We need a quadcopter that carries our air-quality sensors, so that our research group can take vertical profiles of particle pollution from the ground up to 100 m. We'll build and fly them ourselves, about ten a year, and students will repair them in the field. It has to lift 1 kg of sampling gear for 15 minutes, weigh under 5 kg at take-off and have thrust of at least twice its weight for gusts. It must fit our van rack: no more than 1.15 m long or wide with the blades turning, and 550 mm high. We land on rough grass, so keep everything but the landing legs at least 25 mm off the ground.

The gear is partly fixed. The black-carbon monitor is 117 x 66 x 38 mm, weighs 280 g, has its own cell and pump, and takes a hose of 6 mm bore. The particle sensor is a closed cell, 52 x 48 x 32 mm, and needs a steady 1 L/min. Damp air makes it read high, so its air must be dried, and whatever does the drying must be quick to renew between flights. The black-carbon unit doesn't mind. Both must breathe the same air, taken at least 250 mm from the nearest blade and not stirred by the rotors. A stray shower mustn't run into the line. Add temperature and humidity, and give every particle record its time, height and position.

Our chargers are for six-cell, 22.2 V lithium packs. Nobody should have a hand near the blades when the motors go live. We have the department workshop (welding, sheet metal, wood, composites, lathes, mills, a laser cutter and most kinds of printer), and the usual outside firms for castings, mouldings, circuit boards, heat treatment and plating.

The designer's answer:

## What 15 minutes and 5 kg ask for

I budget 4.3 kg at take-off, so each rotor hovers at 4.3 x 9.81 / 4 = 10.5 N. Twice the weight at the 5 kg limit is 98 N, or 24.5 N a rotor. The climb is cheap: 4.3 x 9.81 x 100 = 4.2 kJ, or 1.2 Wh. Hover sets the battery.

I allow 700 W on average, which takes 175 Wh in 15 minutes. With the wiring the aircraft may weigh 4.9 kg, which takes 213 Wh. A six-cell 10 Ah pack holds 222 Wh and would land nearly empty. The 12 Ah pack holds 266 Wh and keeps a fifth. Its denser cells, 202 Wh/kg against 168, hold it to the 1.32 kg of a plain 10 Ah pack.

## Where the air, the blades and the load go

| Choice | Taken | Alternative, and why it loses |
|---|---|---|
| Propeller | 18 in (457 mm) | 13 in: hover power rises as 1/diameter, so 700 x 18/13 = 969 W, or 242 Wh, and 295 Wh at 4.9 kg. 22 in: with the same 103 mm between left and right sweeps, 1,221 mm wide |
| Frame | H: two cross tubes, two spars | X: a 372 mm arm from the centre sees 28 x 0.372 = 10.4 N m, against 6.4 here, and leaves the ends of a long deck unsupported |
| Air intake | mast above the rotors | Belly: in the wash. Side boom: 250 mm past the tips is 758 mm from the centre, where 575 is allowed |
| Drying | mesh tube through silica gel | Air forced through the beads would leave particles on them |

The rotors stand 560 mm apart across and 490 mm fore and aft, leaving 33 mm between front and rear sweeps. The deck, 146 x 534 mm, lies along the middle. Its edges run 21 mm under the sweeps, about 25 mm below the blades. Tall instruments stand where the sweeps curve away.

## A frame that students can take apart

The cross tubes are carbon, 22 x 20 mm. At full thrust the moment at the tee's cross bolt is 28 N x 230 mm = 6.4 N m. With the bolt holes taken out, the section modulus is about 270 mm³, giving 24 MPa before the local rise at the hole. The spars, 22 x 18 mm, take the frame's twist.

Nylon tee clamps join the tubes. Ring and socket have separate slits and pinch screws, so tightening one doesn't loosen the other. A cross bolt keys each tube. A broken tube can be changed, which a bonded joint would prevent.

Deck and tray lie 30 mm apart, above and below the tubes. Aluminium clamps on the spars and four standoffs hold them.

Each leg is a vee of two 10 mm carbon rods under a motor mount, giving a stance of 488 x 490 mm. A keel on the nylon bracket takes side load. I estimate 31 MPa there at 190 N sideways; this needs a drop test.

## Four direct drives

| Per rotor | Torque | Speed | Thrust |
|---|---|---|---|
| Hover | 0.26 N m | 3,400 rpm | 11 N |
| Motor, continuous | 0.42 N m | | |
| Motor, peak | 0.66 N m | 5,400 rpm | 28 N |

A 300 rpm/V winding gives 0.032 N m/A, so a 21 A limit gives the peak. At 5,400 rpm the back-EMF is 18 V. At 89 A the estimated 15 mΩ of pack and leads takes 1.3 V of the pack's 22.2 V, which leaves 2.9 V for winding and controller, and less as the pack empties. The kit maker's winding resistance has to show that this is enough without gearing.

The winding and magnets come as a frameless kit; we make the metal round them. Two 685 bearings sit with their middles 19.5 mm apart. The propeller and the steel ring that holds the magnets both fix to the rotor cover, so drive torque bypasses the shaft. Thrust passes through an E-clip and the lower bearing into a shoulder of the base.

A dowel in a notch at each end of the cross tube sets the motor upright.

## One breath, two instruments

The steel inlet ends in a hook whose mouth faces down, so rain falls past it. A hose runs to a splitter. One branch feeds the black-carbon monitor; the other passes the dryer and the particle sensor. The pump sits behind the sensor, so it can't catch particles before they are counted.

The narrowest bore is 2.5 mm, where 1 L/min moves at 3.4 m/s. I estimate a loss of 80 Pa, against the pump's 5,000.

A flight draws 15 L. At 17 g/m³, saturated air at 20 °C, that is 0.26 g of water for 28 g of gel. How dry the air gets in one short pass needs measuring.

The tight loop into the dryer is 4 x 7 mm hose, as a thinner wall would fold. The suction elbow is moulded for the same reason.

The inlet hose passes about 15 mm from the front left blades, and a loose hose could break one. It runs through a closed nylon eye on the deck, 17 mm behind the deck screw, which stays in reach. A cable tie holds its end on the splitter, as some 90 mm would hang free past the eye if it slipped off.

## Making ten a year

No piece justifies tooling.

| Pieces | Material | Process and what it asks |
|---|---|---|
| Deck, tray | plywood | laser-cut; flat, all features through |
| Tee clamps, leg brackets, feet, battery cradle, monitor box and lid, small holders | PA12 | powder printing; free shapes without supports |
| Spar clamps, motor mounts | aluminium 6061-T6 | milled, anodised; open pockets |
| Motor base, rotor cover | aluminium 6061-T6 | turned, then windows milled |
| Motor shaft | stainless 420 | turned, hardened, ground |
| Flux ring | mild steel | turned from tube |
| Standoffs, spacers, nipples, inlet collar | aluminium 6061-T6 | turned from bar |
| Inlet, stay | stainless 304 | bent; sawn |
| Mast foot and clip, antenna stand | PETG | filament printing, upright |
| Splitter | resin | resin printing; airtight |
| Reducer | acetal | turned |
| Dryer body; lid and facia | acrylic | milled; laser-cut |
| Gaskets, pads | foam | laser-cut |
| Power and logger boards | FR4 | outside supplier |

Tubes, propellers, bearings, speed controllers, autopilot, radios, pump, instruments, hoses and screws are bought.

## Power and wires

The battery feeds a board between the decks, and that feeds four 40 A controllers under the tray. Phase wires enter the cross tubes through rubber grommets and run inside to the motors. Peak current is 4 x 21 + 5 = 89 A through a 90 A plug.

As a short could start a fire, each flight pack carries a 125 A strip fuse on its end, in the red lead. A fuse should carry no more than three quarters of its rating for long, so the peak asks for 89 / 0.75 = 119 A. I estimate 15 mΩ for pack and leads, so a short draws 25.2 / 0.015 = 1,680 A. That is 13 times the rating, and within the 2,000 A that the fuse can break.

The arming switch tops the mast's stay, about 275 mm above the blade tips and 95 mm outside the nearest sweep. It cuts the controllers' signals, not the main current. By itself it would let the pilot start the motors by radio before the crew has stepped back, so the autopilot refuses a start until 20 s after the press; 10 m at 0.7 m/s take 14 s. It stops the motors after each landing and then asks for a new press, so they stay dead when the crew returns.

The particle monitor has its own 5 V pack. A serial lead from the autopilot stamps its records.

## Building and servicing

1. Build each motor, mount and leg on the bench.
2. Join tubes and spars, fit the spar clamps, pull the wires through and slide the corners on.
3. Fit out the tray and screw it under the frame; thread the battery straps while the bay is open.
4. Fit out the deck and drop it on. Its leads plug in through a hatch.
5. Slide in the black-carbon monitor from the front, past the hose's eye. Add the dryer and hoses, then the propellers; plug in the battery last.

The dryer peels off its pad and opens with four M2 screws in brass inserts. With the dryer off, eight screws free the deck.

## Against the brief

| Target | Verdict |
|---|---|
| Ten a year | Met: no tooling |
| 1 kg of gear | About 0.95 kg estimated; to be weighed |
| Under 5 kg | 4.3 kg budgeted, perhaps 4.7 to 4.9 with the wiring; to be weighed |
| 15 minutes, 100 m | 175 of 266 Wh at 4.3 kg, and 200 to 213 Wh at the 4.7 to 4.9 kg expected, which leaves at least a fifth; to be flown |
| Thrust twice weight | 112 N: 2.3 times at 5 kg; to be tested |
| 1.15 m long and wide | Met: 1,017 x 947 mm |
| 550 mm high | Met: 493 mm |
| 25 mm off the ground | 28.5 mm under the battery straps as drawn; the plywood tray's sag under the 1.3 kg pack comes off the 3.5 mm to spare, so measure it loaded and lengthen the legs if it falls short |
| Intake 250 mm from blades | Met: about 280 mm |
| Undisturbed air | To be tested |
| Same air to both | Met: one inlet |
| 1 L/min, dried | To be tested |
| Quick renewal of the drying | Four screws; to be timed |
| Shower kept out | Mouth faces down; to be tested |
| Temperature, humidity | Probe fitted, but at deck level, in stirred air; to be tested |
| Stamped records | Met for the particle sensor; the black-carbon monitor has no lead, so its log must be matched by time |
| 22.2 V pack | Met |
| Hands clear when live | No start within 20 s of the press, where walking 10 m clear takes 14 s, and a new press after each landing; to be tried without propellers. The pilot must still see that the crew is clear |
| Rough grass | To be tested |
| Field repair | Tubes, motors and legs unscrew; a leg is changed whole, as its rods are bonded; to be tried |

These weak spots stay open:

- Hover power rises as weight to the power 1.5. At 4.7 kg the flight takes about 200 of the pack's 266 Wh; at 4.9 kg, 213 Wh; at 5 kg, 219 Wh. Denser cells give less current: the pack is bought for 10C, or 120 A, against the 89 A peak. The reserve is to be proved in flight.
- The reducer's clip stands 13.5 mm from the blade sweep, and the inlet hose about 15 mm. Only the eye and the tie keep the hose there, so both must be looked at before each flight. The long hose tie's tail, about 110 mm, ends some 40 mm under the front left blades and could reach them; it must be cut off.
- The battery plug has 1 A in hand at peak, less what the 5 V supply draws. Its heating at 89 A has to be tried on the bench; if it runs too hot, it needs a larger plug or a lower limit on the controllers.
- A blown pack fuse would drop the aircraft; that it carries the 89 A peak is to be tried on the bench. Pack and leads of under 12.6 mΩ would drive more than 2,000 A through a short, so the pack maker's figure has to be seen before the fuse is bought. The anti-spark plug is the only hard disconnect.
- The two start rules are settings, which a fresh autopilot lacks. Nobody may fly before they are in and tried.
- The motors have no seals beyond the bearing shields. They must be run in wet grass and spray, and get bearings with rubber seals if water or dirt enters.

design.py (build123d, millimetres) builds the pieces and their assembly, and ends with product, the parts list, where each made piece names the folder of its shop programs. Its other words: bodies: what moves as one, the first standing still; joins: how the copies of a body hold; joints: a tree, each at 0 in the pose drawn; cables: drawn only; order: each copy with the way it comes from, and how far; show: about six seconds of the product at work; carries: the load of its use; yearly: how many are made in a year; spec: the ratings, loads, sizes and flows of such a product; drives: what moves each axis; tools: tool points with their payload; balances: it walks, flies, swims or balances. Part 1 of 3:

FILE: design.py
"""H-frame research quadcopter that samples particle pollution: frame, four direct drives, flight electrics and air path."""
import math

from build123d import *


# ---- Frame
MOTOR_X, MOTOR_Y = 280, 245
TUBE_Z = 112
TUBE_D, TUBE_WALL = 22, 1
SPAR_X, SPAR_WALL = 50, 2  # two spars join the cross tubes under the deck and take the frame's twist
WIRE_HOLE_X, WIRE_HOLE_D = 17, 12  # the phase wires enter the cross tube here
SHEET, DECK_GAP = 3, 30
DECK_W, DECK_L, DECK_R = 146, 534, 5
TRAY_TOP = TUBE_Z - DECK_GAP / 2
TRAY_BOTTOM = TRAY_TOP - SHEET
DECK_BOTTOM = TUBE_Z + DECK_GAP / 2
DECK_TOP = DECK_BOTTOM + SHEET
M3, M3_CLEAR, M3_CORE = 3, 3.4, 2.5
TAPPING_PILOT = 2.3
INSERT_D, INSERT_L = 4, 6  # M3 heat-set insert
WASHER_T, WIDE_WASHER_D, WIDE_WASHER_T = 0.5, 9, 0.8  # ISO 7089 on nylon, ISO 7093 on plywood; both take 0.25 N m and thread locker
STANDOFF_D, STANDOFF_Y, STANDOFF_THREAD = 6, 15, 7
TAPE_L, TAPE_W, TAPE_T = 40, 20, 2
PAYLOAD_Z = DECK_TOP + TAPE_T
STRAP_W, STRAP_T = 20, 1.5
STRAP_SLOT = (4, STRAP_W + 0.2)
TIE_W, TIE_T, TIE_SLOT = 3.6, 1, (7.6, 3)

# ---- Tee clamp and spar clamp
TEE_D, TEE_W, TEE_L = 28, 28, 46
TEE_STOP, TEE_SLIT, TEE_PAD = 23, 1.2, 18
TEE_PIN_PITCH, TEE_PIN_HOLE = 30, 11
TEE_BOLT_SEAT, TEE_BOLT_HOLE, TUBE_BOLT_HOLE = 14, 3.1, 3.05  # a snug cross bolt in each of these pins keys its tube
RING_SCREW_X, RING_SCREW_Y, JAW_FROM, JAW_TO = 8.5, 15.5, 9, 19.5  # the ring's own jaw, cut free of the spar's socket
TEE_LUG_X, TEE_LUG_Y, TEE_LUG_H, SOCKET_SLIT_FROM = 18, 40, 5, 26
WASHER_ROOM = 7.6
CLAMP_Y, CLAMP_W, CLAMP_T, CLAMP_BOLT_X = 138, 37, 7, 14.5
CLAMP_EAR, CLAMP_EAR_X, CLAMP_HEAD_HOLE = 7.5, 22, 7  # the tray hangs on an ear of the lower half, so the bolts bear on metal alone
CLAMP_GAP = 0.3  # each half stands this far off the split, so that the screws squeeze the tube

# ---- Motor mount: origin where motor axis and tube axis cross, +x outward
MOUNT_OUT, MOUNT_IN, MOUNT_W, MOUNT_H, MOUNT_PLATE = 31, 44, 44, 7, 3
WINDOW_FROM, WINDOW_TO = -30, 24
SLEEVE_D, SLEEVE_FROM, SLEEVE_TO = 25, -74, -31
TUBE_END, SEAT_R = -37, 3
LUG_X, LUG_Y, LUG_D = -70, 15.5, 8
LEG_X = -36
END_SCREW_X, END_SCREW_Y = 27.5, 17.5
MOUNT_FILLET = 2.75
CHANNEL_W = 12  # way for the phase wires
WIRE_SLOT_X, WIRE_SLOT_L, WIRE_SLOT_W = -22, 13, 9
LIGHTENING_D = 32
KEY_X, KEY_D, KEY_L, KEY_TOP, NOTCH_L = -40, 3, 8, -9, 5  # a dowel in a notch of the tube's end sets the motor upright
CLAMP_SCREWS = [(x, s * y) for x, y in ((LUG_X, LUG_Y), (END_SCREW_X, END_SCREW_Y)) for s in (-1, 1)]
LEG_SCREWS = [(LEG_X, s * LUG_Y) for s in (-1, 1)]

# ---- Legs: two rods in a vee under each mount
LEG_D, LEG_WALL, LEG_L = 10, 1, 89
LEG_TOP_Y, LEG_DROP, LEG_LEAN = 19, 21.5, 8.8
SOCKET_W, SOCKET_DEPTH = 15, 16
BRACKET_T, BRACKET_W, BRACKET_H = 14, 42, 22
TOE_L, TOE_W, TOE_ROOT, TOE_H, TOE_SCREW = 21, 22, 16, 9.5, (16, 6)  # a keel under the mount's plate takes the side load of a landing
TOE_SCREWS = [(LEG_X + TOE_SCREW[0], s * TOE_SCREW[1]) for s in (-1, 1)]
FOOT_H, FOOT_WALL = 11, 1.2

# ---- Motor, 5008 class: origin on the mount's top face
MOTOR_D = 56
PILOT_D, PILOT_H = 14, 1
PEDESTAL_D, PEDESTAL_H, FLANGE_FROM, FLANGE_TO = 32, 3, 6.5, 9
MOTOR_PCD = 25  # 4 x M3 on 25 mm, the usual pattern of this motor class
STEP_D, COLUMN_D, COLUMN_TOP = 20, 16, 23.5
BEARING_ID, BEARING_OD, BEARING_W, BEARING_RING = 5, 11, 5, 6.9  # bearing 685
BALL_D, BALL_PCD, SHOULDER_D = 1.6, 7.8, 9.5
VENTS, VENT_R, VENT_W, VENT_ARC = 6, 21, 8, 22
TEETH, STATOR_D, STATOR_FROM, STATOR_H = 24, 50, 12.5, 8
POLES, AIR_GAP = 28, 0.4
RING_ID, RING_FROM, RING_TO = 53.6, 10, 22.5
COVER_LIP, COVER_ID, COVER_FLOOR = 21, 51, 24.5
RIM_TOP, HUB_D, HUB_FROM, HUB_TOP = 25.3, 18, 29.5, 31.5
SPOKES, SPOKE_W, SPOKE_FROM, SPOKE_TO, SPOKE_FILLET, SPOKE_FLARE = 6, 3, 9.5, 25, 2.5, 7
SCALLOP_D, SCALLOP_R = 8, 26
GRUB_Z = 28
SHAFT_END, SHAFT_TOP, PIN_D, COLLAR_D = -3.5, 38.5, 4, 6.8
SHAFT_PRESS, BEARING_PRESS, JOURNAL_PLAY = 0.018, 0.006, 0.008  # bearing seats M6; the g5 journal slides through both inner rings by hand
SHIM_T, CLIP_D, CLIP_T = 0.5, 3.2, 0.6  # E-clip DIN 6799 3.2; the shim is picked to leave 0.05 of end play
GLUE_GAP = 0.04
MOTOR_KV, MOTOR_AMPS = 300, 21  # rpm/V, and the current that each controller is limited to

# ---- Propeller 18 x 5.5 in: 4 mm centre hole, 2 x M3 at 12 mm
PROP_HUB_T, PROP_SCREW_X = 4.5, 6
PROP_PITCH = 140
# radius, trailing edge y, leading edge y, height of the chord's middle, pitch, thickness, fullness of the section; the inner blade is steeper than nominal
BLADE = [(6, -9.5, 9.5, 2.25, 0, 5, 5), (15, -9.5, 9.5, 2.3, 1, 4.9, 4.5), (24, -11, 10, 3.2, 25, 4.4, 3), (35, -14, 12, 5.7, 95, 3.8, 2.2),
         (51, -19, 14.5, 7, 160, 3.4, 2), (75, -23, 16, 6.5, 185, 3.1, 2), (110, -23, 16, 6.2, 175, 2.7, 2), (150, -19, 14.5, 6.2, 150, 2.2, 2),
         (185, -14, 12, 6.1, PROP_PITCH, 1.7, 2), (208, -10.5, 10, 6, PROP_PITCH, 1.4, 2), (221, -8.5, 8.5, 5.9, PROP_PITCH, 1.2, 2), (228.4, -6, 4.5, 5.8, PROP_PITCH, 0.8, 2)]
# name, side in x, side in y, angle of the blades
ROTORS = [("front left", -1, -1, 16), ("front right", 1, -1, -12.5), ("rear right", 1, 1, -60), ("rear left", -1, 1, -22)]

# ---- Flight electrics, between and under the decks
BATTERY, BATTERY_Y = (70, 170, 60), -15  # 6S 12 Ah
PACK_FUSE = (14, 14, 46)  # with its lugs, under a sleeve on the pack's end
BATTERY_TOP = TRAY_BOTTOM - TAPE_T
BATTERY_STRAP_Y = 52
CRADLE_FLOOR, CRADLE_SIDE, CRADLE_END, CRADLE_PLAY = 2, 2, 3, 0.4
CRADLE_LIP, CRADLE_POST, TONGUE_W, TONGUE_X = 7, 10, 8, 32
TONGUE_Y = BATTERY[1] / 2 + CRADLE_PLAY + CRADLE_END / 2
ESC = (25, 55, 11)
ESC_X, ESC_Y = 54, 175  # under the tray's edges, fins down in the rotors' wash
PHASE_SLOT, PHASE_Y = (8, 14), 216
FRONT_SLOT, FRONT_SLOT_AT, REAR_SLOT, REAR_SLOT_X = (18, 13), (29, -115), (22, 8), 16  # the controllers' supply wires pass the tray here
AUTOPILOT, DAMPER_T = (50, 82, 16), 5
RECEIVER, RECEIVER_Y = (24, 42, 11), -108
BOARD_T, BOARD_R = 1.6, 3
POWER_BOARD, POWER_Y, POWER_HOLE = (58, 66), 100, (24, 28)
SPACER_H = 8
POWER_Z = TRAY_TOP + SPACER_H
XT90, XT90_PITCH, XT90_Y = (21, 10, 20), 10.9, 19  # Amass XT90, from the board's middle
ESC_PADS = {"plus": 13, "minus": 22, "front": -18, "rear": 4}  # on the power board
XT90_HOLE, ESC_HOLE, PLUG_GRIP = 4.7, 2.2, 0.08
OUTLET_PADS, AUTOPILOT_PLUG = (22, 13, -7), (0, -28)  # on the power board
OUTLET, OUTLET_AT, OUTLET_TURN = (16, 20, 8), (81, -193), 45  # Amass XT60
XT60_PITCH, GRIP_Y, GRIP_W, GRIP_DEPTH = 7.2, 5, 5, 0.8
BRIDGE, BRIDGE_WALL, BRIDGE_SCREW, BRIDGE_EAR = (23, 9, 9), 2, 8, (30, 20)
SWITCH_D, SWITCH_L = 8, 10  # on top of the mast's stay, 275 above the blades
HATCH, HATCH_Y = (44, 44), -20  # over the autopilot's sockets
SOCKET_PITCH, SOCKET_Y = (14, 10), -10

# ---- Antennas
GPS_AT, GPS_D, GPS_T = (49, -55), 64, 10
STAND_D, STAND_WAIST, STAND_WAIST_Z, STAND_H, STAND_BORE, STAND_SCREW = 40, 12, 23, 48, 7, 11
RADIO, RADIO_Y = (60, 24, 33), 17
HOLDER, HOLDER_AT, HOLDER_SCREW = (13, 32, 12), (66, -15), 12.5
WHIP_Y, WHIP_LEAN, WHIP_BASE_D, WHIP_D = 4.5, 24, 4, 1.8
WHIP_A = [(19, 42), (29, 92), (37, 145), (42, 188)]
WHIP_B = [(19, 42), (32, 85), (42, 137), (35, 186)]

# ---- Inlet mast
INLET_AT, INLET_D, INLET_WALL = (-67, -2), 6.35, 0.7  # 1/4 inch sampling tube, which stretches the 6 mm hose
INLET_FROM, INLET_RISE, HOOK_R, HOOK_DROP = 212, 260, 18, 42  # 360 mm of tube
STAY_OFF, STAY_L = (5, 8), 288
STAY_LEAD_D, STAY_HOLE_D = 4.5, 8  # the arming switch's lead comes down inside the stay
STAY_AT = (INLET_AT[0] + STAY_OFF[0], INLET_AT[1] + STAY_OFF[1])
CLIP_Z, CLIP_H, CLIP_WALL = 410, 22, 3
MAST_FOOT, MAST_FOOT_MID, MAST_FOOT_SCREWS = (34, 20, 14), (7, 4), [(-4, 9), (18, 4)]
HOSE_D, HOSE_BORE, THIN_D, THIN_BORE = 8.5, 6, 6, 4
HEAVY_D, LOOP_R, LOOP_OUT, LOOP_IN = 7, 12, 25, 31  # the short loop into the dryer has a heavy wall, so that it doesn't fold
HOSE_TOP, HOSE_Z = 232, DECK_TOP + HOSE_D / 2
TIE_Y, TIE_SLOT_X = (-34, -49), -61

# ---- Dryer
DRYER, DRYER_AT, DRYER_TURN = (46, 66, 19), (-13, -191), 24
DRYER_R, DRYER_WALL, DRYER_FLOOR, DRYER_POCKET_R = 4, 3, 2, 10
DRYER_SCREW = (19.5, 29.5)
DRYER_INSERT_D, DRYER_INSERT_L, DRYER_INSERT_HOLE = 3, 4, 5.5  # M2 brass inserts, as the lid comes off at each refill
PORT_Z, PORT_X = 10, -10
GASKET_T, GASKET_SQUEEZED = 2, 1.4  # closed-cell foam, soft enough not to bow the lid
MESH_D = 7
NIPPLE_STEM, NIPPLE_FLANGE_D, NIPPLE_FLANGE_T, BARB_L = 7, 9, 2, 8
SPLITTER_AT, SPLITTER_D, SPLITTER_IN, SPLITTER_BRANCH, SPLITTER_OUT = (20, -184, 170), 13, 33, 8, 10
SPLITTER_TURN, SPLITTER_DIP, BRANCH_DIP = -75, 22, 14
REDUCER_D, REDUCER_L = 13, 26
SNAP_AT, SNAP_W, SNAP_WALL, SNAP_BARB, SNAP_POST = 21.3, 5, 1.6, 0.6, 9  # clip on the reducer's neck
THIN_PASSAGE, PASSAGE, REDUCER_STEP = 2.5, 4, 20

# ---- Instruments
CARBON, CARBON_AT, CARBON_R = (66, 117, 38), (-5, -86.5), 6
CARBON_STRAP_Y, FLAP_X = -92, 10
CARBON_PORT, FILTER_Z = (25, 31), 28
CARBON_PADS = (-40, 30)
PROBE, PROBE_AT = (10, 18, 20), (-43, -131, 152)
BOX, BOX_BACK, BOX_R, BOX_WALL, LID_T = (150, 74, 45), 88, 6, 2.5, 10
BOX_SCREW, FACIA_BORDER, FACIA_T = (68, 30), 4.5, 1
BOX_INLET = (-44, 28)  # across the box, and from its back
BOX_STRAP_X = -5
COLLAR_OD, COLLAR_H, COLLAR_STEM = 18, 16, 12
ELBOW_Z, ELBOW_D, ELBOW_LEG = 262, 12, 10
ELBOW_BARB_D, ELBOW_BARB_L = 6.5, 11  # barb for hose of 6 mm bore, 7 over its crest
BOX_PADS, PEG_X, PEG_D = 45, 20, 6  # two pegs place the box, which lifts out of its strap
SENSOR, SENSOR_AT = (48, 52, 32), (-39, 4)
PUMP, PUMP_AT, PUMP_BARB = (18, 36, 18), (2, -14), 7
SUCTION_Y, EXHAUST_Y, EXHAUST_Z = 20, -22.5, 39.5
EXHAUST_R, EXHAUST_BOW_Z, EXHAUST_LEVEL_X = 15, 47, 55  # the exhaust hose bows into the lid's hollow
LOGGER, LOGGER_X, LOGGER_Z, LOGGER_HOLE = (58, 50), 42.5, 8, (25, 21)
LOGGER_PLUGS = {"supply": (-15, 18), "probe": (0, 18), "sensor": (-12, -17), "pump": (2.5, -17), "autopilot": (15, -17)}
USB_PORT, USB_Z = (13, 11), 15.5  # takes the body of a USB mini-B plug
SUPPLY_HOLE, PROBE_HOLE, LINK_HOLE, GROMMET_HOLE, LEAD_D = (50, 30), (-10, 38), (-21, 38), 5, 2.5
PACK, PACK_STRAP_W, PACK_STRAP_Y = (60, 46, 74), 15, 100

BASE = (Align.CENTER, Align.CENTER, Align.MIN)
TOP = (Align.CENTER, Align.CENTER, Align.MAX)


# ---------------------------------------------------------------- helpers
def both(x, y):
    """Four places, mirrored in both axes."""
    return [(a * x, b * y) for b in (-1, 1) for a in (-1, 1)]


def half_section(*points):
    """The section of a round piece, as (radius, z)."""
    with BuildSketch(Plane.XZ) as sketch:
        with BuildLine():
            Polyline(*points, close=True)
        make_face()
    return sketch.sketch


def bent(points, radius):
    """A path of straights through the corners, joined by arcs."""
    points, edges = [Vector(p) for p in points], []
    start = points[0]
    for before, corner, after in zip(points, points[1:], points[2:]):
        a, b = (corner - before).normalized(), (after - corner).normalized()
        half = math.radians(a.get_angle(b)) / 2
        reach = radius * math.tan(half)
        middle = corner + (b - a).normalized() * radius * (1 / math.cos(half) - 1)
        edges += [Edge.make_line(start, corner - a * reach), Edge.make_three_point_arc(corner - a * reach, middle, corner + b * reach)]
        start = corner + b * reach
    return Wire([*edges, Edge.make_line(start, points[-1])])


def round_section(path, d, bore=0):
    """A disc or ring across the start of a path."""
    with BuildSketch(Plane(path @ 0, z_dir=path % 0)) as sketch:
        Circle(d / 2)
        if bore:
            Circle(bore / 2, mode=Mode.SUBTRACT)
    return sketch.sketch


def tube_along(path, d, bore=0):
    with BuildPart() as part:
        sweep(round_section(path, d, bore), path)
    return part.part


def plain_tube(d, wall, length):
    with BuildPart() as part:
        Cylinder(d / 2, length, align=BASE)
        Cylinder(d / 2 - wall, length, align=BASE, mode=Mode.SUBTRACT)
    return part.part


def barb(d, start, length=BARB_L):
    """Outline of a hose barb with a shank d across, from its root at z = start to its tip."""
    return [(d / 2, start), (d / 2, start + length - 4), (d / 2 + 0.25, start + length - 3), (d / 2 - 0.4, start + length)]


def band(corners, thickness, width):
    """A closed strap round the given corners in XZ, centred on y = 0."""
    with BuildPart() as part:
        with BuildSketch(Plane.XZ):
            with BuildLine():
                Polyline(*corners, close=True)
            inside = make_face()
            offset(amount=thickness)
            add(inside, mode=Mode.SUBTRACT)
        extrude(amount=width / 2, both=True)
    return part.part


def xyz(place, x=0, y=0, z=0):
    return tuple((place * Pos(x, y, z)).position)


# ---------------------------------------------------------------- places
MOUNTS = [Pos(a * MOTOR_X, b * MOTOR_Y, TUBE_Z) * Rot(0, 0, 90 - 90 * a) for _, a, b, _ in ROTORS]
MOTORS = [m * Pos(0, 0, MOUNT_H) for m in MOUNTS]
BELLS = [Pos(a * MOTOR_X, b * MOTOR_Y, TUBE_Z + MOUNT_H) * Rot(0, 0, turn) for _, a, b, turn in ROTORS]
BRACKETS = [m * Pos(LEG_X, 0, 0) for m in MOUNTS]
RODS = [Rot(0, 0, turn) * Pos(0, LEG_TOP_Y, -LEG_DROP) * Rot(180 - LEG_LEAN, 0, 0) for turn in (0, 180)]
TEES = [Pos(a * SPAR_X, b * MOTOR_Y, TUBE_Z) * Rot(0, 0, 90 + 90 * b) for _, a, b, _ in ROTORS]
ESCS = [Pos(a * ESC_X, b * ESC_Y, TRAY_BOTTOM - TAPE_T) * Rot(0, 0, 90 - 90 * b) * Rot(0, 180, 0) for _, a, b, _ in ROTORS]
CLAMPS = both(SPAR_X, CLAMP_Y)
CLAMP_BOLTS = [(x + s * CLAMP_BOLT_X, y) for x, y in CLAMPS for s in (-1, 1)]
CLAMP_TOPS, CLAMP_EARS = both(SPAR_X + CLAMP_BOLT_X, CLAMP_Y), both(SPAR_X - CLAMP_EAR_X, CLAMP_Y)
STANDOFFS = [(0, b * MOTOR_Y + s * STANDOFF_Y) for b in (-1, 1) for s in (-1, 1)]
TEE_PINS = [*both(SPAR_X, MOTOR_Y), *both(SPAR_X, MOTOR_Y - TEE_PIN_PITCH)]
SPACERS = [(x, POWER_Y + y) for x, y in both(*POWER_HOLE)]
MOTOR_SCREWS = both(MOTOR_PCD / 2 * math.cos(math.pi / 4), MOTOR_PCD / 2 * math.sin(math.pi / 4))
BEARING_Z = (-PILOT_H, COLUMN_TOP - BEARING_W)
CLIP_GROOVE = -PILOT_H - SHIM_T - CLIP_T - 0.05
BOX_FRONT = BOX_BACK - BOX[2] - LID_T
PACK_BACK = BOX_BACK + TAPE_T + PACK[1]
AT_BOX = Pos(0, BOX_BACK, PAYLOAD_Z + BOX[1] / 2) * Rot(90, 0, 0)
AT_COLLAR = Pos(BOX_INLET[0], BOX_BACK - BOX_INLET[1], PAYLOAD_Z + BOX[1])
AT_ELBOW = Pos(BOX_INLET[0], BOX_BACK - BOX_INLET[1], ELBOW_Z)
AT_OUTLET = Pos(*OUTLET_AT, TRAY_TOP + OUTLET[0] / 2) * Rot(0, 0, OUTLET_TURN) * Rot(0, -90, 0)
AT_BRIDGE = Pos(*OUTLET_AT, TRAY_TOP) * Rot(0, 0, OUTLET_TURN) * Pos(0, GRIP_Y)
BRIDGE_SCREWS = [xyz(AT_BRIDGE, s * BRIDGE_SCREW)[:2] for s in (-1, 1)]
AT_PUMP = Pos(*PUMP_AT, BOX_WALL + TAPE_T)
AT_CARBON = Pos(*CARBON_AT, PAYLOAD_Z)
AT_DRYER = Pos(*DRYER_AT, PAYLOAD_Z) * Rot(0, 0, DRYER_TURN)
DRYER_IN = AT_DRYER * Pos(0, -DRYER[1] / 2, PORT_Z) * Rot(90, 0, 0)
DRYER_OUT = AT_DRYER * Pos(PORT_X, DRYER[1] / 2, PORT_Z) * Rot(-90, 0, 0)
DRYER_TOP = PAYLOAD_Z + DRYER[2] + GASKET_SQUEEZED + SHEET
SPLITTER_PORTS = [(Rot(0, -90, 0), SPLITTER_IN), (Rot(-90 - BRANCH_DIP, 0, 0), SPLITTER_BRANCH), (Rot(0, 0, SPLITTER_TURN) * Rot(0, 90 + SPLITTER_DIP, 0), SPLITTER_OUT)]
SPLITTER_ENDS = [Pos(*SPLITTER_AT) * way * Pos(0, 0, reach) for way, reach in SPLITTER_PORTS]
SHORT_HOSE = 2 * BARB_L + 1
AT_REDUCER = SPLITTER_ENDS[2] * Pos(0, 0, SHORT_HOSE)
SNAP_XY = xyz(AT_REDUCER, z=SNAP_AT)[:2]
HOSE_CLIMB = [Vector(INLET_AT[0] + 8, -100, HOSE_Z), Vector(INLET_AT[0] + 8, -135, 151)]  # the inlet hose leaves the deck here, close to the blades
EYE_AT = HOSE_CLIMB[0] + (HOSE_CLIMB[1] - HOSE_CLIMB[0]) * 0.6
FITTING_SCREWS = [*((STAY_AT[0] + x, STAY_AT[1] + y) for x, y in MAST_FOOT_SCREWS), *((GPS_AT[0] + s * STAND_SCREW, GPS_AT[1]) for s in (-1, 1)),
                  *((HOLDER_AT[0], HOLDER_AT[1] + s * HOLDER_SCREW) for s in (-1, 1)), SNAP_XY, (EYE_AT.X, EYE_AT.Y)]
WHIP_SEATS = [Pos(-2, s * WHIP_Y, 3) * Rot(0, WHIP_LEAN, 0) for s in (-1, 1)]


# ---------------------------------------------------------------- frame
def plate_sketch():
    """What deck and tray share: outline, tee pins and standoffs."""
    with BuildSketch() as sketch:
        RectangleRounded(DECK_W, DECK_L, DECK_R)
        with Locations(*TEE_PINS):
            Circle(TEE_PIN_HOLE / 2, mode=Mode.SUBTRACT)
        with Locations(*STANDOFFS):
            Circle(M3_CLEAR / 2, mode=Mode.SUBTRACT)
    return sketch.sketch


def make_deck():
    """Once the dryer is peeled off, it lifts on eight screws with all that it carries; its leads unplug through the hatch."""
    with BuildPart() as part:
        extrude(plate_sketch(), SHEET)
        with BuildSketch():
            with Locations(*FITTING_SCREWS, *CLAMP_TOPS):
                Circle(M3_CLEAR / 2)
            with Locations((STAY_AT[0] + 1, STAY_AT[1])):
                Circle(STAY_HOLE_D / 2)
            with Locations((0, HATCH_Y)):
                RectangleRounded(*HATCH, 6)
            with Locations(*((s * PEG_X, BOX_BACK - BOX[2] / 2) for s in (-1, 1))):
                Circle(PEG_D / 2 + 0.3)
            with Locations((BOX_STRAP_X, BOX_FRONT - STRAP_SLOT[0] / 2), (BOX_STRAP_X, BOX_BACK + STRAP_SLOT[0] / 2)):
                SlotCenterToCenter(STRAP_W, STRAP_SLOT[0])
            with Locations(*((s * (PACK[0] + STRAP_SLOT[0]) / 2, PACK_STRAP_Y) for s in (-1, 1))):
                SlotCenterToCenter(PACK_STRAP_W, STRAP_SLOT[0], rotation=90)
            with Locations(*((TIE_SLOT_X, y) for y in TIE_Y)):
                SlotOverall(*TIE_SLOT, rotation=90)
        extrude(amount=SHEET, mode=Mode.SUBTRACT)
    return part.part


def make_tray():
    with BuildPart() as part:
        with BuildSketch():
            add(plate_sketch())
            with Locations(Pos(0, 0, -TRAY_TOP) * AT_BRIDGE):
                RectangleRounded(*BRIDGE_EAR, 6)
        extrude(amount=SHEET)
        with BuildSketch():
            with Locations(*SPACERS, *CLAMP_EARS, *BRIDGE_SCREWS):
                Circle(M3_CLEAR / 2)
            with Locations(*CLAMP_BOLTS):
                Circle(CLAMP_HEAD_HOLE / 2)
            with Locations(*both(BATTERY[0] / 2 + STRAP_SLOT[0] / 2, BATTERY_STRAP_Y)):
                Rectangle(*STRAP_SLOT)
            with Locations(*((x, BATTERY_Y + y) for x, y in both(TONGUE_X, TONGUE_Y))):
                Rectangle(TONGUE_W + 0.6, CRADLE_END + 0.6)
            with Locations((0, POWER_Y + XT90_Y)):
                RectangleRounded(XT90[0] + 3, XT90[1] + 3, 2)
            with Locations(*(place for s in (-1, 1) for place in both(ESC_X + s * (ESC[0] + TIE_SLOT[1]) / 2, ESC_Y))):
                SlotOverall(*TIE_SLOT, rotation=90)
            for size, x, y in ((PHASE_SLOT, WIRE_HOLE_X, -PHASE_Y), (PHASE_SLOT, WIRE_HOLE_X, PHASE_Y), (FRONT_SLOT, *FRONT_SLOT_AT), (REAR_SLOT, REAR_SLOT_X, POWER_Y + ESC_PADS["rear"])):
                with Locations((-x, y), (x, y)):
                    RectangleRounded(*size, 3)
        extrude(amount=SHEET, mode=Mode.SUBTRACT)
    return part.part


def make_cross_tube():
    """Bolt holes and notches are cut in one plane, which sets both motors upright."""
    half = MOTOR_X + TUBE_END
    with BuildPart() as part:
        with BuildSketch(Plane.YZ):
            Circle(TUBE_D / 2)
            Circle(TUBE_D / 2 - TUBE_WALL, mode=Mode.SUBTRACT)
        extrude(amount=half, both=True)
        chamfer(part.edges().filter_by(GeomType.CIRCLE).group_by(SortBy.RADIUS)[-1], 0.3)
        with Locations((-WIRE_HOLE_X, 0), (WIRE_HOLE_X, 0)):
            Cylinder(WIRE_HOLE_D / 2, TUBE_D, rotation=(-90, 0, 0), align=BASE, mode=Mode.SUBTRACT)
        with Locations((-SPAR_X, 0), (SPAR_X, 0)):
            Cylinder(TUBE_BOLT_HOLE / 2, 2 * TUBE_D, mode=Mode.SUBTRACT)
        with BuildSketch():
            with Locations((-half, 0), (half, 0)):
                SlotOverall(2 * NOTCH_L, KEY_D + 0.05)
        extrude(amount=-TUBE_D, mode=Mode.SUBTRACT)
    return part.part


def make_spar():
    length, bolt = 2 * (MOTOR_Y - TEE_STOP), TEE_PIN_PITCH - TEE_STOP
    with BuildPart() as part:
        add(plain_tube(TUBE_D, SPAR_WALL, length))
        with Locations((0, 0, bolt), (0, 0, length - bolt)):
            Cylinder(TUBE_BOLT_HOLE / 2, 2 * TUBE_D, rotation=(90, 0, 0), mode=Mode.SUBTRACT)
    return part.part


def make_tube_grommet():
    """Rubber lining of the wire hole, with a flange outside the tube and a lip inside; the hole looks along +y."""
    r = TUBE_D / 2
    with BuildPart() as part:
        Cylinder(WIRE_HOLE_D / 2, r + 2, rotation=(-90, 0, 0), align=BASE)
        with BuildPart():
            Cylinder(WIRE_HOLE_D / 2 + 1.5, r + 2, rotation=(-90, 0, 0), align=BASE)
            Cylinder(r, 20, rotation=(0, 90, 0), mode=Mode.SUBTRACT)
        with BuildPart():
            Cylinder(WIRE_HOLE_D / 2 + 0.6, r, rotation=(-90, 0, 0), align=BASE)
            Cylinder(r - TUBE_WALL, 20, rotation=(0, 90, 0), mode=Mode.INTERSECT)
        Cylinder(r + 1, 20, rotation=(0, 90, 0), mode=Mode.INTERSECT)
        Cylinder(r - TUBE_WALL - 0.8, 20, rotation=(0, 90, 0), mode=Mode.SUBTRACT)
        Cylinder(WIRE_HOLE_D / 2 - 0.8, 2 * r, rotation=(-90, 0, 0), align=BASE, mode=Mode.SUBTRACT)
    return part.part


def make_tee_clamp():
    """Ring round the cross tube (x) and socket for the spar (+y). Each has its own slit, two pinch screws and a cross bolt."""
    bore, half = TUBE_D / 2 + 0.05, DECK_GAP / 2
    bolts, ring_screws = [(0, 0), (0, TEE_PIN_PITCH)], [(s * RING_SCREW_X, RING_SCREW_Y) for s in (-1, 1)]
    from_front = (Align.CENTER, Align.MIN, Align.MIN)
    with BuildPart() as part:
        Cylinder(TEE_D / 2, TEE_W, rotation=(0, 90, 0))
        Cylinder(TEE_D / 2 - 0.1, TEE_L, rotation=(-90, 0, 0), align=BASE)
        with BuildSketch():
            with Locations((0, TEE_PIN_PITCH / 2)):
                SlotCenterToCenter(TEE_PIN_PITCH, TEE_PAD, rotation=90)
        extrude(amount=half, both=True)
        with Locations((0, JAW_FROM, -half)):
            Box(TEE_W, TEE_STOP - JAW_FROM, half + TEE_LUG_H, align=from_front)
        with BuildSketch(Plane.YZ):
            Polygon((0, 0), (-TEE_D / 2, 0), (-TEE_D / 2, -TEE_LUG_H), (-TEE_PAD / 2, -half), (JAW_FROM, -half), (JAW_FROM, 0), align=None)
        extrude(amount=TEE_W / 2, both=True)
        with BuildSketch():
            with Locations((0, TEE_LUG_Y)):
                SlotCenterToCenter(2 * TEE_LUG_X, LUG_D)
        extrude(amount=TEE_LUG_H, both=True)
        with Locations(*bolts):
            Cylinder(TEE_PIN_HOLE / 2 - 0.25, DECK_GAP + SHEET)
        ends = part.faces().sort_by(Axis.Z)
        chamfer([e for f in (*ends[:2], *ends[-2:]) for e in f.edges()], 0.5)
        Cylinder(bore, TEE_W, rotation=(0, 90, 0), mode=Mode.SUBTRACT)
        with Locations((0, TEE_STOP)):
            Cylinder(bore, TEE_L, rotation=(-90, 0, 0), align=BASE, mode=Mode.SUBTRACT)
        mouths = [e for e in part.edges().filter_by(GeomType.CIRCLE) if abs(e.radius - bore) < 0.01 and abs(e.arc_center.Y - TEE_STOP) > 1]
        chamfer(mouths, 0.4)

        # The ring's jaw
        with Locations((0, 0, -TEE_SLIT / 2)):
            Box(2 * TEE_W, JAW_TO + TEE_SLIT, TEE_SLIT, align=from_front, mode=Mode.SUBTRACT)
        with Locations((0, JAW_TO)):
            Box(2 * TEE_W, TEE_SLIT, DECK_GAP, align=from_front, mode=Mode.SUBTRACT)
        with BuildSketch(Plane.XY.offset(TEE_LUG_H)):
            with Locations(*((x + math.copysign(WASHER_ROOM / 2, x), y + WASHER_ROOM / 2) for x, y in ring_screws)):
                RectangleRounded(2 * WASHER_ROOM, 2 * WASHER_ROOM, 3)
            with Locations((0, JAW_TO + TEE_SLIT / 2)):
                Rectangle(2 * TEE_W, TEE_L, align=(Align.CENTER, Align.MIN), mode=Mode.SUBTRACT)
        extrude(amount=half, mode=Mode.SUBTRACT)
        with Locations(*((x, y, -half) for x, y in ring_screws)):
            Cylinder(INSERT_D / 2, INSERT_L, align=BASE, mode=Mode.SUBTRACT)

        # The socket's jaws
        with Locations((0, SOCKET_SLIT_FROM, -TEE_SLIT / 2)):
            Box(2 * TEE_L, TEE_L, TEE_SLIT, align=from_front, mode=Mode.SUBTRACT)
        with Locations(*ring_screws, (-TEE_LUG_X, TEE_LUG_Y), (TEE_LUG_X, TEE_LUG_Y)):
            Cylinder(M3_CLEAR / 2, DECK_GAP, mode=Mode.SUBTRACT)

        # Cross bolts, with the washer sunk above and the nut held below
        with Locations(*bolts):
            Cylinder(TEE_BOLT_HOLE / 2, 2 * DECK_GAP, mode=Mode.SUBTRACT)
        with Locations(*((x, y, TEE_BOLT_SEAT) for x, y in bolts)):
            Cylinder(WASHER_ROOM / 2, SHEET, align=BASE, mode=Mode.SUBTRACT)
        with BuildSketch(Plane.XY.offset(-TEE_BOLT_SEAT)):
            with Locations(*bolts):
                RegularPolygon(2.9, 6, major_radius=False)
        extrude(amount=-SHEET, mode=Mode.SUBTRACT)
    return part.part


def spar_clamp(hole, ear=0):
    """One half of a split clamp, lying flat: the spar runs along z, the bolts along y."""
    with BuildPart() as part:
        with BuildSketch():
            with Locations((-ear / 2, (DECK_GAP / 2 + CLAMP_GAP) / 2)):
                RectangleRounded(CLAMP_W + ear, DECK_GAP / 2 - CLAMP_GAP, 1)
            Circle(TUBE_D / 2, mode=Mode.SUBTRACT)
        extrude(amount=CLAMP_T / 2, both=True)
        with Locations((-CLAMP_BOLT_X, 0), (CLAMP_BOLT_X, 0)):
            Cylinder(hole / 2, DECK_GAP, rotation=(90, 0, 0), mode=Mode.SUBTRACT)
        if ear:
            with Locations((-CLAMP_EAR_X, 0)):
                Cylinder(M3 / 2, DECK_GAP, rotation=(90, 0, 0), mode=Mode.SUBTRACT)
    return part.part


def make_spar_clamp_lower():
    return spar_clamp(M3_CLEAR, CLAMP_EAR)


def make_spar_clamp_upper():
    return spar_clamp(M3)


def post(length):
    """A round spacer with M3 at both ends of a through hole."""
    r, thread = STANDOFF_D / 2, min(STANDOFF_THREAD, length / 2)
    inside = [(M3 / 2, length - thread), (M3_CORE / 2, length - thread), (M3_CORE / 2, thread), (M3 / 2, thread)] if 2 * thread < length else []
    with BuildPart() as part:
        revolve(half_section((M3 / 2, 0), (r - 0.3, 0), (r, 0.3), (r, length - 0.3), (r - 0.3, length), (M3 / 2, length), *inside), Axis.Z)
    return part.part


def make_standoff():
    return post(DECK_GAP)


def make_board_spacer():
    return post(SPACER_H)


def mount_outline():
    with BuildSketch() as sketch:
        with Locations(((MOUNT_OUT - MOUNT_IN) / 2, 0)):
            RectangleRounded(MOUNT_OUT + MOUNT_IN, MOUNT_W, 3)
        with Locations((SLEEVE_FROM / 2, 0)):
            Rectangle(-SLEEVE_FROM, SLEEVE_D)
        with Locations((LUG_X, 0)):
            SlotCenterToCenter(2 * LUG_Y, LUG_D, rotation=90)
        fillet([v for v in sketch.vertices() if abs(abs(v.Y) - SLEEVE_D / 2) < 0.01 and v.X > LUG_X], MOUNT_FILLET)
    return sketch.sketch


def mount_half():
    """What both halves of a motor mount share; the split lies on z = 0."""
    with BuildPart() as part:
        extrude(mount_outline(), MOUNT_H)
        with BuildSketch(Plane.YZ.offset(SLEEVE_FROM)):
            Circle(SLEEVE_D / 2)
            with Locations((0, MOUNT_H)):
                Rectangle(2 * SLEEVE_D, 2 * SLEEVE_D, align=(Align.CENTER, Align.MAX), mode=Mode.SUBTRACT)
        extrude(amount=SLEEVE_TO - SLEEVE_FROM)
        with Locations(((WINDOW_FROM + WINDOW_TO) / 2, 0)):
            Box(WINDOW_TO - WINDOW_FROM, 2 * MOUNT_W, MOUNT_H - MOUNT_PLATE, align=BASE, mode=Mode.SUBTRACT)
        with Locations((TUBE_END, 0)):
            Box(2 * (WINDOW_FROM - TUBE_END) + 2, CHANNEL_W, MOUNT_H - MOUNT_PLATE, align=BASE, mode=Mode.SUBTRACT)
        with Locations((SLEEVE_FROM, 0)):
            Box(2 * (WINDOW_FROM - SLEEVE_FROM) + 2, 2 * MOUNT_W, CLAMP_GAP, align=BASE, mode=Mode.SUBTRACT)
        with BuildSketch() as seat:
            with Locations((SLEEVE_FROM - 1, 0)):
                Rectangle(TUBE_END + SEAT_R - SLEEVE_FROM + 1, TUBE_D / 2, align=Align.MIN)
            fillet(seat.vertices().group_by(Axis.X)[-1].sort_by(Axis.Y)[-1], SEAT_R)
        revolve(axis=Axis.X, mode=Mode.SUBTRACT)
        with Locations(*LEG_SCREWS):
            Cylinder(M3_CLEAR / 2, MOUNT_H, align=BASE, mode=Mode.SUBTRACT)
    return part.part


def make_mount_top():
    with BuildPart() as part:
        add(mount_half())
        with BuildSketch():
            Circle(PILOT_D / 2 + 0.1)
            with Locations(*CLAMP_SCREWS, *MOTOR_SCREWS):
                Circle(M3_CLEAR / 2)
            with Locations((WIRE_SLOT_X, 0)):
                RectangleRounded(WIRE_SLOT_W, WIRE_SLOT_L, 3)
        extrude(amount=MOUNT_H, mode=Mode.SUBTRACT)
    return part.part


def make_mount_bottom():
    with BuildPart() as part:
        add(mount_half())
        with BuildSketch():
            Circle(LIGHTENING_D / 2)
            with Locations(*CLAMP_SCREWS):
                Circle(M3 / 2)
            with Locations(*TOE_SCREWS):
                Circle(M3_CLEAR / 2)
        extrude(amount=MOUNT_H, mode=Mode.SUBTRACT)
        with Locations((KEY_X, 0)):
            Cylinder(KEY_D / 2, SLEEVE_D, align=BASE, mode=Mode.SUBTRACT)
    return part.part


def make_leg_bracket():
    """Saddle under the mount with two leaning sockets and a keel toward the motor. The mount bears on its four inserts, so no screw's preload passes through nylon."""
    with BuildPart() as part:
        with Locations((0, 0, -MOUNT_H)):
            Box(BRACKET_T, BRACKET_W, BRACKET_H, align=TOP)
        for x, wide, keel, high in ((BRACKET_T / 2, BRACKET_W - 2, TOE_W - 4, TOE_ROOT), (TOE_L, TOE_W + 2, TOE_W - 6, TOE_H)):
            with BuildSketch(Plane.YZ.offset(x)):
                half = [(wide / 2, -MOUNT_H), (wide / 2, -MOUNT_H - 3), (keel / 2, -MOUNT_H - high)]
                Polygon(*((-y, z) for y, z in half), *half[::-1], align=None)
        loft()
        with Locations((SLEEVE_TO - LEG_X + 0.3, 0)):
            Cylinder(SLEEVE_D / 2 + 0.3, BRACKET_T, rotation=(0, -90, 0), align=BASE, mode=Mode.SUBTRACT)
        for rod in RODS:
            with BuildSketch(Plane(rod).offset(-2)):
                RectangleRounded(SOCKET_W, SOCKET_W, 2.5)
            extrude(amount=SOCKET_DEPTH + 2)
            with Locations(rod):
                Cylinder(LEG_D / 2 + 0.1, SOCKET_DEPTH, align=BASE, mode=Mode.SUBTRACT)
                with Locations((0, 0, SOCKET_DEPTH)):
                    Cone(LEG_D / 2 + 0.1, LEG_D / 2 + 0.7, 0.6, align=TOP, mode=Mode.SUBTRACT)
        with Locations(*((x - LEG_X, y, -MOUNT_H) for x, y in (*LEG_SCREWS, *TOE_SCREWS))):
            Cylinder(INSERT_D / 2, INSERT_L + 1, align=TOP, mode=Mode.SUBTRACT)
        with Locations((KEY_X - LEG_X, 0, KEY_TOP)):
            Cylinder(M3_CLEAR / 2, KEY_L, align=TOP, mode=Mode.SUBTRACT)
    return part.part


def make_mount_dowel():
    r = KEY_D / 2
    with BuildPart() as part:
        revolve(half_section((0, 0), (r - 0.3, 0), (r, 0.3), (r, KEY_L - 0.3), (r - 0.3, KEY_L), (0, KEY_L)), Axis.Z)
    return part.part


def make_leg():
    return plain_tube(LEG_D, LEG_WALL, LEG_L)


def make_foot():
    """A shoe over the ends of both rods; it stands on z = 0."""
    ends = [Pos(0, 0, TUBE_Z) * rod * Pos(0, 0, LEG_L) for rod in RODS]
    spread = 2 * abs(ends[0].position.Y)
    with BuildPart() as part:
        with BuildSketch():
            SlotCenterToCenter(spread - 1.5, LEG_D + 2 * FOOT_WALL, rotation=90)
        with BuildSketch(Plane.XY.offset(FOOT_H)):
            SlotCenterToCenter(spread - 1.5 + 2 * FOOT_H * math.tan(math.radians(LEG_LEAN)) + 0.6, LEG_D + 2 * FOOT_WALL + 0.2, rotation=90)
        loft()
        fillet(part.edges().group_by(Axis.Z)[0], 1.5)
        with Locations(*ends):
            Cylinder(LEG_D / 2 + 0.1, 2 * FOOT_H, align=TOP, mode=Mode.SUBTRACT)
        with Locations((0, 0, ends[0].position.Z + 0.5)):
            Box(LEG_D, spread, FOOT_H, align=BASE, mode=Mode.SUBTRACT)
    return part.part


# ---------------------------------------------------------------- motor
BASE_OUTSIDE = [(PILOT_D / 2 - 0.3, -PILOT_H), (PILOT_D / 2, -PILOT_H + 0.3), (PILOT_D / 2, 0), (PEDESTAL_D / 2, 0), (PEDESTAL_D / 2, PEDESTAL_H),
                (MOTOR_D / 2, FLANGE_FROM), (MOTOR_D / 2, FLANGE_TO - 0.3), (MOTOR_D / 2 - 0.3, FLANGE_TO), (STEP_D / 2, FLANGE_TO), (STEP_D / 2, STATOR_FROM),
                ((COLUMN_D - GLUE_GAP) / 2, STATOR_FROM), ((COLUMN_D - GLUE_GAP) / 2, COLUMN_TOP - 0.5), ((COLUMN_D - GLUE_GAP) / 2 - 0.5, COLUMN_TOP)]
COVER_OUTSIDE = [((RING_ID - GLUE_GAP) / 2 - 0.3, COVER_LIP), ((RING_ID - GLUE_GAP) / 2, COVER_LIP + 0.3), ((RING_ID - GLUE_GAP) / 2, RING_TO), (MOTOR_D / 2, RING_TO),
                 (MOTOR_D / 2, COVER_FLOOR - 0.5), (MOTOR_D / 2 - 1.3, RIM_TOP), (HUB_D / 2, HUB_FROM), (HUB_D / 2, HUB_TOP - 0.3), (HUB_D / 2 - 0.3, HUB_TOP)]


def vent_sketch():
    """One cooling window of the base, about +x."""
    with BuildSketch() as sketch:
        with BuildLine(mode=Mode.PRIVATE) as line:
            CenterArc((0, 0), VENT_R, -VENT_ARC / 2, VENT_ARC)
        SlotArc(line.edge(), VENT_W)
    return sketch.sketch


def make_motor_base():
    r, (low, high) = (BEARING_OD - BEARING_PRESS) / 2, BEARING_Z
    with BuildPart() as part:
        revolve(half_section(*BASE_OUTSIDE, (r + 0.3, COLUMN_TOP), (r, COLUMN_TOP - 0.3), (r, high), (SHOULDER_D / 2, high), (SHOULDER_D / 2, low + BEARING_W),
                             (r, low + BEARING_W), (r, low + 0.3), (r + 0.3, low)), Axis.Z)
        with BuildSketch():
            with PolarLocations(0, VENTS):
                add(vent_sketch())
            with Locations(*MOTOR_SCREWS):
                Circle(M3 / 2)
        extrude(amount=FLANGE_TO, mode=Mode.SUBTRACT)
    return part.part


def window_sketch():
    """One window between two spokes of the rotor cover, about +y."""
    with BuildSketch() as sketch:
        Circle(SPOKE_TO)
        Circle(SPOKE_FROM, mode=Mode.SUBTRACT)
        for s in (-1, 1):
            turn = 90 + s * 180 / SPOKES
            with Locations(Rot(0, 0, turn) * Pos(0, s * (MOTOR_D / 2 - SPOKE_W / 2))):
                Rectangle(2 * MOTOR_D, MOTOR_D, mode=Mode.SUBTRACT)
        fillet(sketch.vertices().sort_by(Axis.Y)[:2], SPOKE_FILLET)
        fillet(sketch.vertices().sort_by(Axis.Y)[-2:], SPOKE_FLARE)
    return sketch.sketch


def make_rotor_cover():
    with BuildPart() as part:
        revolve(half_section(*COVER_OUTSIDE, (BEARING_ID / 2, HUB_TOP), (BEARING_ID / 2, COVER_FLOOR + 0.3), (BEARING_ID / 2 + 0.3, COVER_FLOOR),
                             (COVER_ID / 2, COVER_FLOOR), (COVER_ID / 2, COVER_LIP)), Axis.Z)
        with BuildSketch():
            with PolarLocations(0, SPOKES):
                add(window_sketch())
            with Locations((-PROP_SCREW_X, 0), (PROP_SCREW_X, 0)):
                Circle(M3 / 2)
        extrude(amount=HUB_TOP, mode=Mode.SUBTRACT)
        with BuildSketch(Plane.XY.offset(RIM_TOP)):
            with PolarLocations(SCALLOP_R, SPOKES):
                Circle(SCALLOP_D / 2)
        extrude(amount=HUB_TOP, mode=Mode.SUBTRACT)
        with Locations((0, 0, GRUB_Z)):
            Cylinder(M3 / 2, SPOKE_FROM + 1, rotation=(-90, 0, 0), align=BASE, mode=Mode.SUBTRACT)
    return part.part


def make_flux_ring():
    with BuildPart() as part:
        with Locations((0, 0, RING_FROM)):
            Cylinder(MOTOR_D / 2, RING_TO - RING_FROM, align=BASE)
            Cylinder(RING_ID / 2, RING_TO - RING_FROM, align=BASE, mode=Mode.SUBTRACT)
    return part.part


def make_motor_shaft():
    r, seat = (BEARING_ID - JOURNAL_PLAY) / 2, (BEARING_ID + SHAFT_PRESS) / 2
    with BuildPart() as part:
        revolve(half_section((0, SHAFT_END), (r - 0.3, SHAFT_END), (r, SHAFT_END + 0.3), (r, CLIP_GROOVE), (CLIP_D / 2, CLIP_GROOVE), (CLIP_D / 2, -PILOT_H - SHIM_T),
                             (r, -PILOT_H - SHIM_T), (r, COLUMN_TOP), (COLLAR_D / 2, COLUMN_TOP), (COLLAR_D / 2, COVER_FLOOR), (seat, COVER_FLOOR), (seat, HUB_TOP - 0.8),
                             (PIN_D / 2, HUB_TOP - 0.2), (PIN_D / 2, SHAFT_TOP - 0.4), (PIN_D / 2 - 0.4, SHAFT_TOP), (0, SHAFT_TOP)), Axis.Z)
    return part.part


def make_stator():
    """Laminated core with a shoe and a coil on each tooth."""
    r, middle = STATOR_D / 2, STATOR_FROM + STATOR_H / 2
    with BuildPart() as coil:
        for radius, wide, high in ((14, 3.2, STATOR_H + 3), (r - 1.6, 5.4, STATOR_H + 5)):
            with BuildSketch(Plane.YZ.offset(radius)):
                with Locations((0, middle)):
                    RectangleRounded(wide, high, 1.5)
        loft()
    with BuildPart() as part:
        with BuildSketch(Plane.XY.offset(STATOR_FROM)):
            Circle(r)
            Circle(r - 1, mode=Mode.SUBTRACT)
            with PolarLocations(r, TEETH, 180 / TEETH):
                Rectangle(4, 1.5, mode=Mode.SUBTRACT)
            with PolarLocations((r + 11.5) / 2, TEETH):
                Rectangle(r - 12.5, 1.8)
            Circle(13)
            Circle(COLUMN_D / 2, mode=Mode.SUBTRACT)
        extrude(amount=STATOR_H)
        with PolarLocations(0, TEETH):
            add(coil.part)
    return part.part


def make_magnet_ring():
    """Magnets of alternating poles on their spacing cage."""
    with BuildPart() as part:
        with Locations((0, 0, STATOR_FROM - 1)):
            Cylinder((RING_ID - GLUE_GAP) / 2, COVER_LIP - STATOR_FROM + 1, align=BASE)
            Cylinder(STATOR_D / 2 + AIR_GAP, STATOR_H + 2, align=BASE, mode=Mode.SUBTRACT)
        with BuildSketch(Plane.XY.offset(STATOR_FROM)):
            with PolarLocations(RING_ID / 2, POLES):
                Rectangle(4, 1)
        extrude(amount=STATOR_H + 1, mode=Mode.SUBTRACT)
    return part.part


def make_bearing_outer():
    """With its shields and its row of balls, which is drawn as one ring"""
    with BuildPart() as part:
        add(plain_tube(BEARING_OD, (BEARING_OD - BEARING_RING) / 2 - 0.2, BEARING_W))
        with Locations((0, 0, BEARING_W / 2)):
            Torus(BALL_PCD / 2, BALL_D / 2)
    return part.part


def make_bearing_inner():
    with BuildPart() as part:
        add(plain_tube(BEARING_RING, (BEARING_RING - BEARING_ID) / 2, BEARING_W))
        with Locations((0, 0, BEARING_W / 2)):
            Torus(BALL_PCD / 2, BALL_D / 2 + 0.02, mode=Mode.SUBTRACT)
    return part.part

def make_shim():
    return plain_tube(7, 0.95, SHIM_T)


def make_e_clip():
    with BuildPart() as part:
        with BuildSketch():
            Circle(3.5)
            Circle(CLIP_D / 2, mode=Mode.SUBTRACT)
            with BuildLine():
                Polyline((0, -1.35), (1, -1.35), (4, -2), (4, 2), (1, 1.35), (0, 1.35), close=True)
            make_face(mode=Mode.SUBTRACT)
        extrude(amount=CLIP_T)
    return part.part


def blade_section(side, row):
    """A cambered section; its thick nose leads."""
    radius, y0, y1, z, pitch, thick, full = row
    rake = (y1 - y0) / 2 * pitch / (2 * math.pi * radius)
    tail, nose = Vector(side * radius, side * y0, z - rake), Vector(side * radius, side * y1, z + rake)
    chord = (nose - tail) * (side / 2)
    up = Vector(0, -chord.Z, chord.Y).normalized()
    foil = min(1, (5 - full) / 3)
    edges = []
    for face in (1, -1):
        points = []
        for k in range(11):
            c, s = math.cos(k * math.pi / 10), round(math.sin(k * math.pi / 10), 9)
            u, v = face * math.copysign(round(abs(c), 9) ** (2 / full), c), face * s ** (2 / full)
            points.append((nose + tail) / 2 + chord * u + up * (thick / 2 * v * (1 + 0.35 * foil * side * u) + 0.07 * foil * chord.length * (1 - u * u)))
        rise, lean = up * face * thick / 5, chord.normalized() * -face * thick / 60
        edges.append(Edge.make_spline(points, [lean + rise, lean - rise], parameters=list(range(11)), scale=False))
    return Face(Wire(edges))


def make_propeller_ccw():
    with BuildPart() as part:
        loft([*(blade_section(-1, row) for row in BLADE[::-1]), *(blade_section(1, row) for row in BLADE)])
        with Locations((0, 0, PROP_HUB_T + 1), (0, 0, -1)):
            Box(2 * PROP_SCREW_X + 10, 30, 2, mode=Mode.SUBTRACT)
        Cylinder(PIN_D / 2 + 0.03, 20, mode=Mode.SUBTRACT)
        with Locations((-PROP_SCREW_X, 0), (PROP_SCREW_X, 0)):
            Cylinder(1.6, 20, mode=Mode.SUBTRACT)
    return part.part


def make_propeller_cw():
    with BuildPart() as part:
        add(mirror(make_propeller_ccw(), Plane.XZ, mode=Mode.PRIVATE))
    return part.part


# ---------------------------------------------------------------- flight electrics
def rounded_block(size, corner, edge=0):
    with BuildPart() as part:
        with BuildSketch():
            RectangleRounded(size[0], size[1], corner)
        extrude(amount=size[2])
        if edge:
            fillet(part.edges().group_by(Axis.Z)[-1], edge)
    return part.part


def make_tape():
    return rounded_block((TAPE_W, TAPE_L, TAPE_T), 1)


def make_battery():
    with BuildPart() as part:
        Box(*BATTERY, align=TOP)
        fillet(part.edges(), 4)
    return part.part


def make_battery_pad():
    return rounded_block((BATTERY[0] - 10, BATTERY[1] - 10, TAPE_T), 4)


def make_pack_fuse():
    """Strip fuse between the pack's short positive tail and the red lead, all under one sleeve."""
    return rounded_block(PACK_FUSE, 2)


def make_battery_cradle():
    """Skid under the pack; its corner posts end in tongues that enter the tray and stop the pack at both ends. z = 0 is the pack's underside"""
    w, l, high = BATTERY[0] + 2 * CRADLE_PLAY, BATTERY[1] + 2 * CRADLE_PLAY, BATTERY[2]
    with BuildPart() as part:
        with BuildSketch(Plane.XY.offset(-CRADLE_FLOOR)):
            RectangleRounded(w + 2 * CRADLE_SIDE, l + 2 * CRADLE_END, 1)
        extrude(amount=CRADLE_FLOOR + high - 1)
        Box(w, l, high, align=BASE, mode=Mode.SUBTRACT)
        with Locations((0, 0, CRADLE_LIP)):
            Box(2 * w, l + 2 * CRADLE_END - 2 * CRADLE_POST, high, align=BASE, mode=Mode.SUBTRACT)
            Box(2 * TONGUE_X - TONGUE_W, 2 * l, high, align=BASE, mode=Mode.SUBTRACT)
        with Locations(*both(TONGUE_X, TONGUE_Y)):
            Box(TONGUE_W, CRADLE_END, high + TAPE_T + SHEET, align=BASE)
        chamfer(part.edges().group_by(Axis.Z)[-1], 0.6)
        with Locations(*((x, y - BATTERY_Y) for x, y in both(BATTERY[0] / 2 + STRAP_SLOT[0] / 2, BATTERY_STRAP_Y))):
            Box(STRAP_SLOT[0], STRAP_W + 1, 3 * CRADLE_LIP, mode=Mode.SUBTRACT)
    return part.part


def make_battery_strap():
    w, low = BATTERY[0] / 2, BATTERY_TOP - BATTERY[2] - CRADLE_FLOOR - TRAY_TOP
    return band([(-w, 0), (-w, low), (w, low), (w, 0)], STRAP_T, STRAP_W)


def make_controller_tie():
    """Cable tie through the tray and over the fins."""
    side = [(ESC[0] / 2, -TAPE_T - SHEET), (ESC[0] / 2, ESC[2] - 3.5), (ESC[0] / 2 - 2.3, ESC[2])]
    return band([*side, *((-x, z) for x, z in side[::-1])], TIE_T, TIE_W)


def make_speed_controller():
    """Shrink-wrapped board under a finned heat spreader; the phase wires leave at +y."""
    with BuildPart() as part:
        add(rounded_block((ESC[0], ESC[1], ESC[2] - 3), 2, 1))
        with Locations((0, 5, ESC[2] - 3)):
            with GridLocations(3.2, 1, 7, 1):
                Box(1.2, ESC[1] - 18, 3, align=BASE)
        with Locations((-5.5, 7.5 - ESC[1] / 2, ESC[2] - 4), (5.5, 7.5 - ESC[1] / 2, ESC[2] - 4)):
            Cylinder(4, 12, rotation=(90, 0, 0))
    return part.part


def make_damper():
    return rounded_block((AUTOPILOT[0] - 6, AUTOPILOT[1] - 8, DAMPER_T), 4)


def make_autopilot():
    """Keyed sockets, the USB socket and the card slot lie in its top, under the deck's hatch."""
    ports = SOCKET_Y - 1.4 * SOCKET_PITCH[1]
    with BuildPart() as part:
        add(rounded_block(AUTOPILOT, 6, 2))
        with Locations((0, SOCKET_Y, AUTOPILOT[2])):
            with GridLocations(*SOCKET_PITCH, 3, 2):
                Box(10, 4.5, 1, align=TOP, mode=Mode.SUBTRACT)
        with BuildSketch(Plane.XY.offset(AUTOPILOT[2])):
            with Locations((-9, ports)):
                SlotOverall(9, 3.2)
            with Locations((9, ports)):
                Rectangle(12, 1.5)
        extrude(amount=-6, mode=Mode.SUBTRACT)
        with Locations(*((0, s * AUTOPILOT[1] / 2, AUTOPILOT[2] / 2) for s in (-1, 1))):
            Box(34, 2, 8, mode=Mode.SUBTRACT)
    return part.part


def make_receiver():
    return rounded_block(RECEIVER, 2, 1)


def bare_board(size, holes, hole_d):
    with BuildPart() as part:
        with BuildSketch():
            RectangleRounded(*size, BOARD_R)
            with Locations(*both(*holes)):
                Circle(hole_d / 2, mode=Mode.SUBTRACT)
        extrude(amount=BOARD_T)
    return part.part


def make_power_board():
    with BuildPart() as part:
        add(bare_board(POWER_BOARD, POWER_HOLE, 3.2))
        with Locations((-XT90_PITCH / 2, XT90_Y), (XT90_PITCH / 2, XT90_Y)):
            Hole(XT90_HOLE / 2)
        with Locations(*((s * ESC_PADS[pole], ESC_PADS[row]) for s in (-1, 1) for pole in ("plus", "minus") for row in ("front", "rear"))):
            Hole(ESC_HOLE / 2)
    return part.part


def make_battery_socket():
    """XT90 with its keyed mouth downward; z = 0 lies on the board's underside."""
    with BuildPart() as part:
        extrude(plug_outline(XT90[0], XT90[1]), -XT90[2])
        extrude(Plane.XY.offset(-XT90[2]) * plug_outline(XT90[0] - 2, XT90[1] - 2), 10, mode=Mode.SUBTRACT)
        with Locations((-XT90_PITCH / 2, 0), (XT90_PITCH / 2, 0)):
            Cylinder(XT90_HOLE / 2 - 0.1, BOARD_T + 1.5, align=BASE)
    return part.part


def make_battery_plug():
    with BuildPart() as part:
        extrude(plug_outline(XT90[0], XT90[1]), -XT90[2])
        extrude(plug_outline(XT90[0] - 2 + PLUG_GRIP, XT90[1] - 2 + PLUG_GRIP), 10)
    return part.part


def plug_outline(wide, thick):
    """The keyed outline of Amass XT plugs."""
    with BuildSketch() as sketch:
        Rectangle(wide, thick)
        chamfer(sketch.vertices().group_by(Axis.X)[0], thick / 3.5)
    return sketch.sketch


def make_outlet():
    """XT60 socket, mouth toward -y, with a finger grip in each flat side."""
    with BuildPart() as part:
        extrude(Plane.XZ * plug_outline(OUTLET[0], OUTLET[2]), OUTLET[1] / 2, both=True)
        with Locations((-XT60_PITCH / 2, -OUTLET[1] / 2), (XT60_PITCH / 2, -OUTLET[1] / 2)):
            Cylinder(2.2, 8, rotation=(-90, 0, 0), align=BASE, mode=Mode.SUBTRACT)
        with Locations(*((0, GRIP_Y, s * OUTLET[2] / 2) for s in (-1, 1))):
            Box(OUTLET[0], GRIP_W, 2 * GRIP_DEPTH, mode=Mode.SUBTRACT)
    return part.part
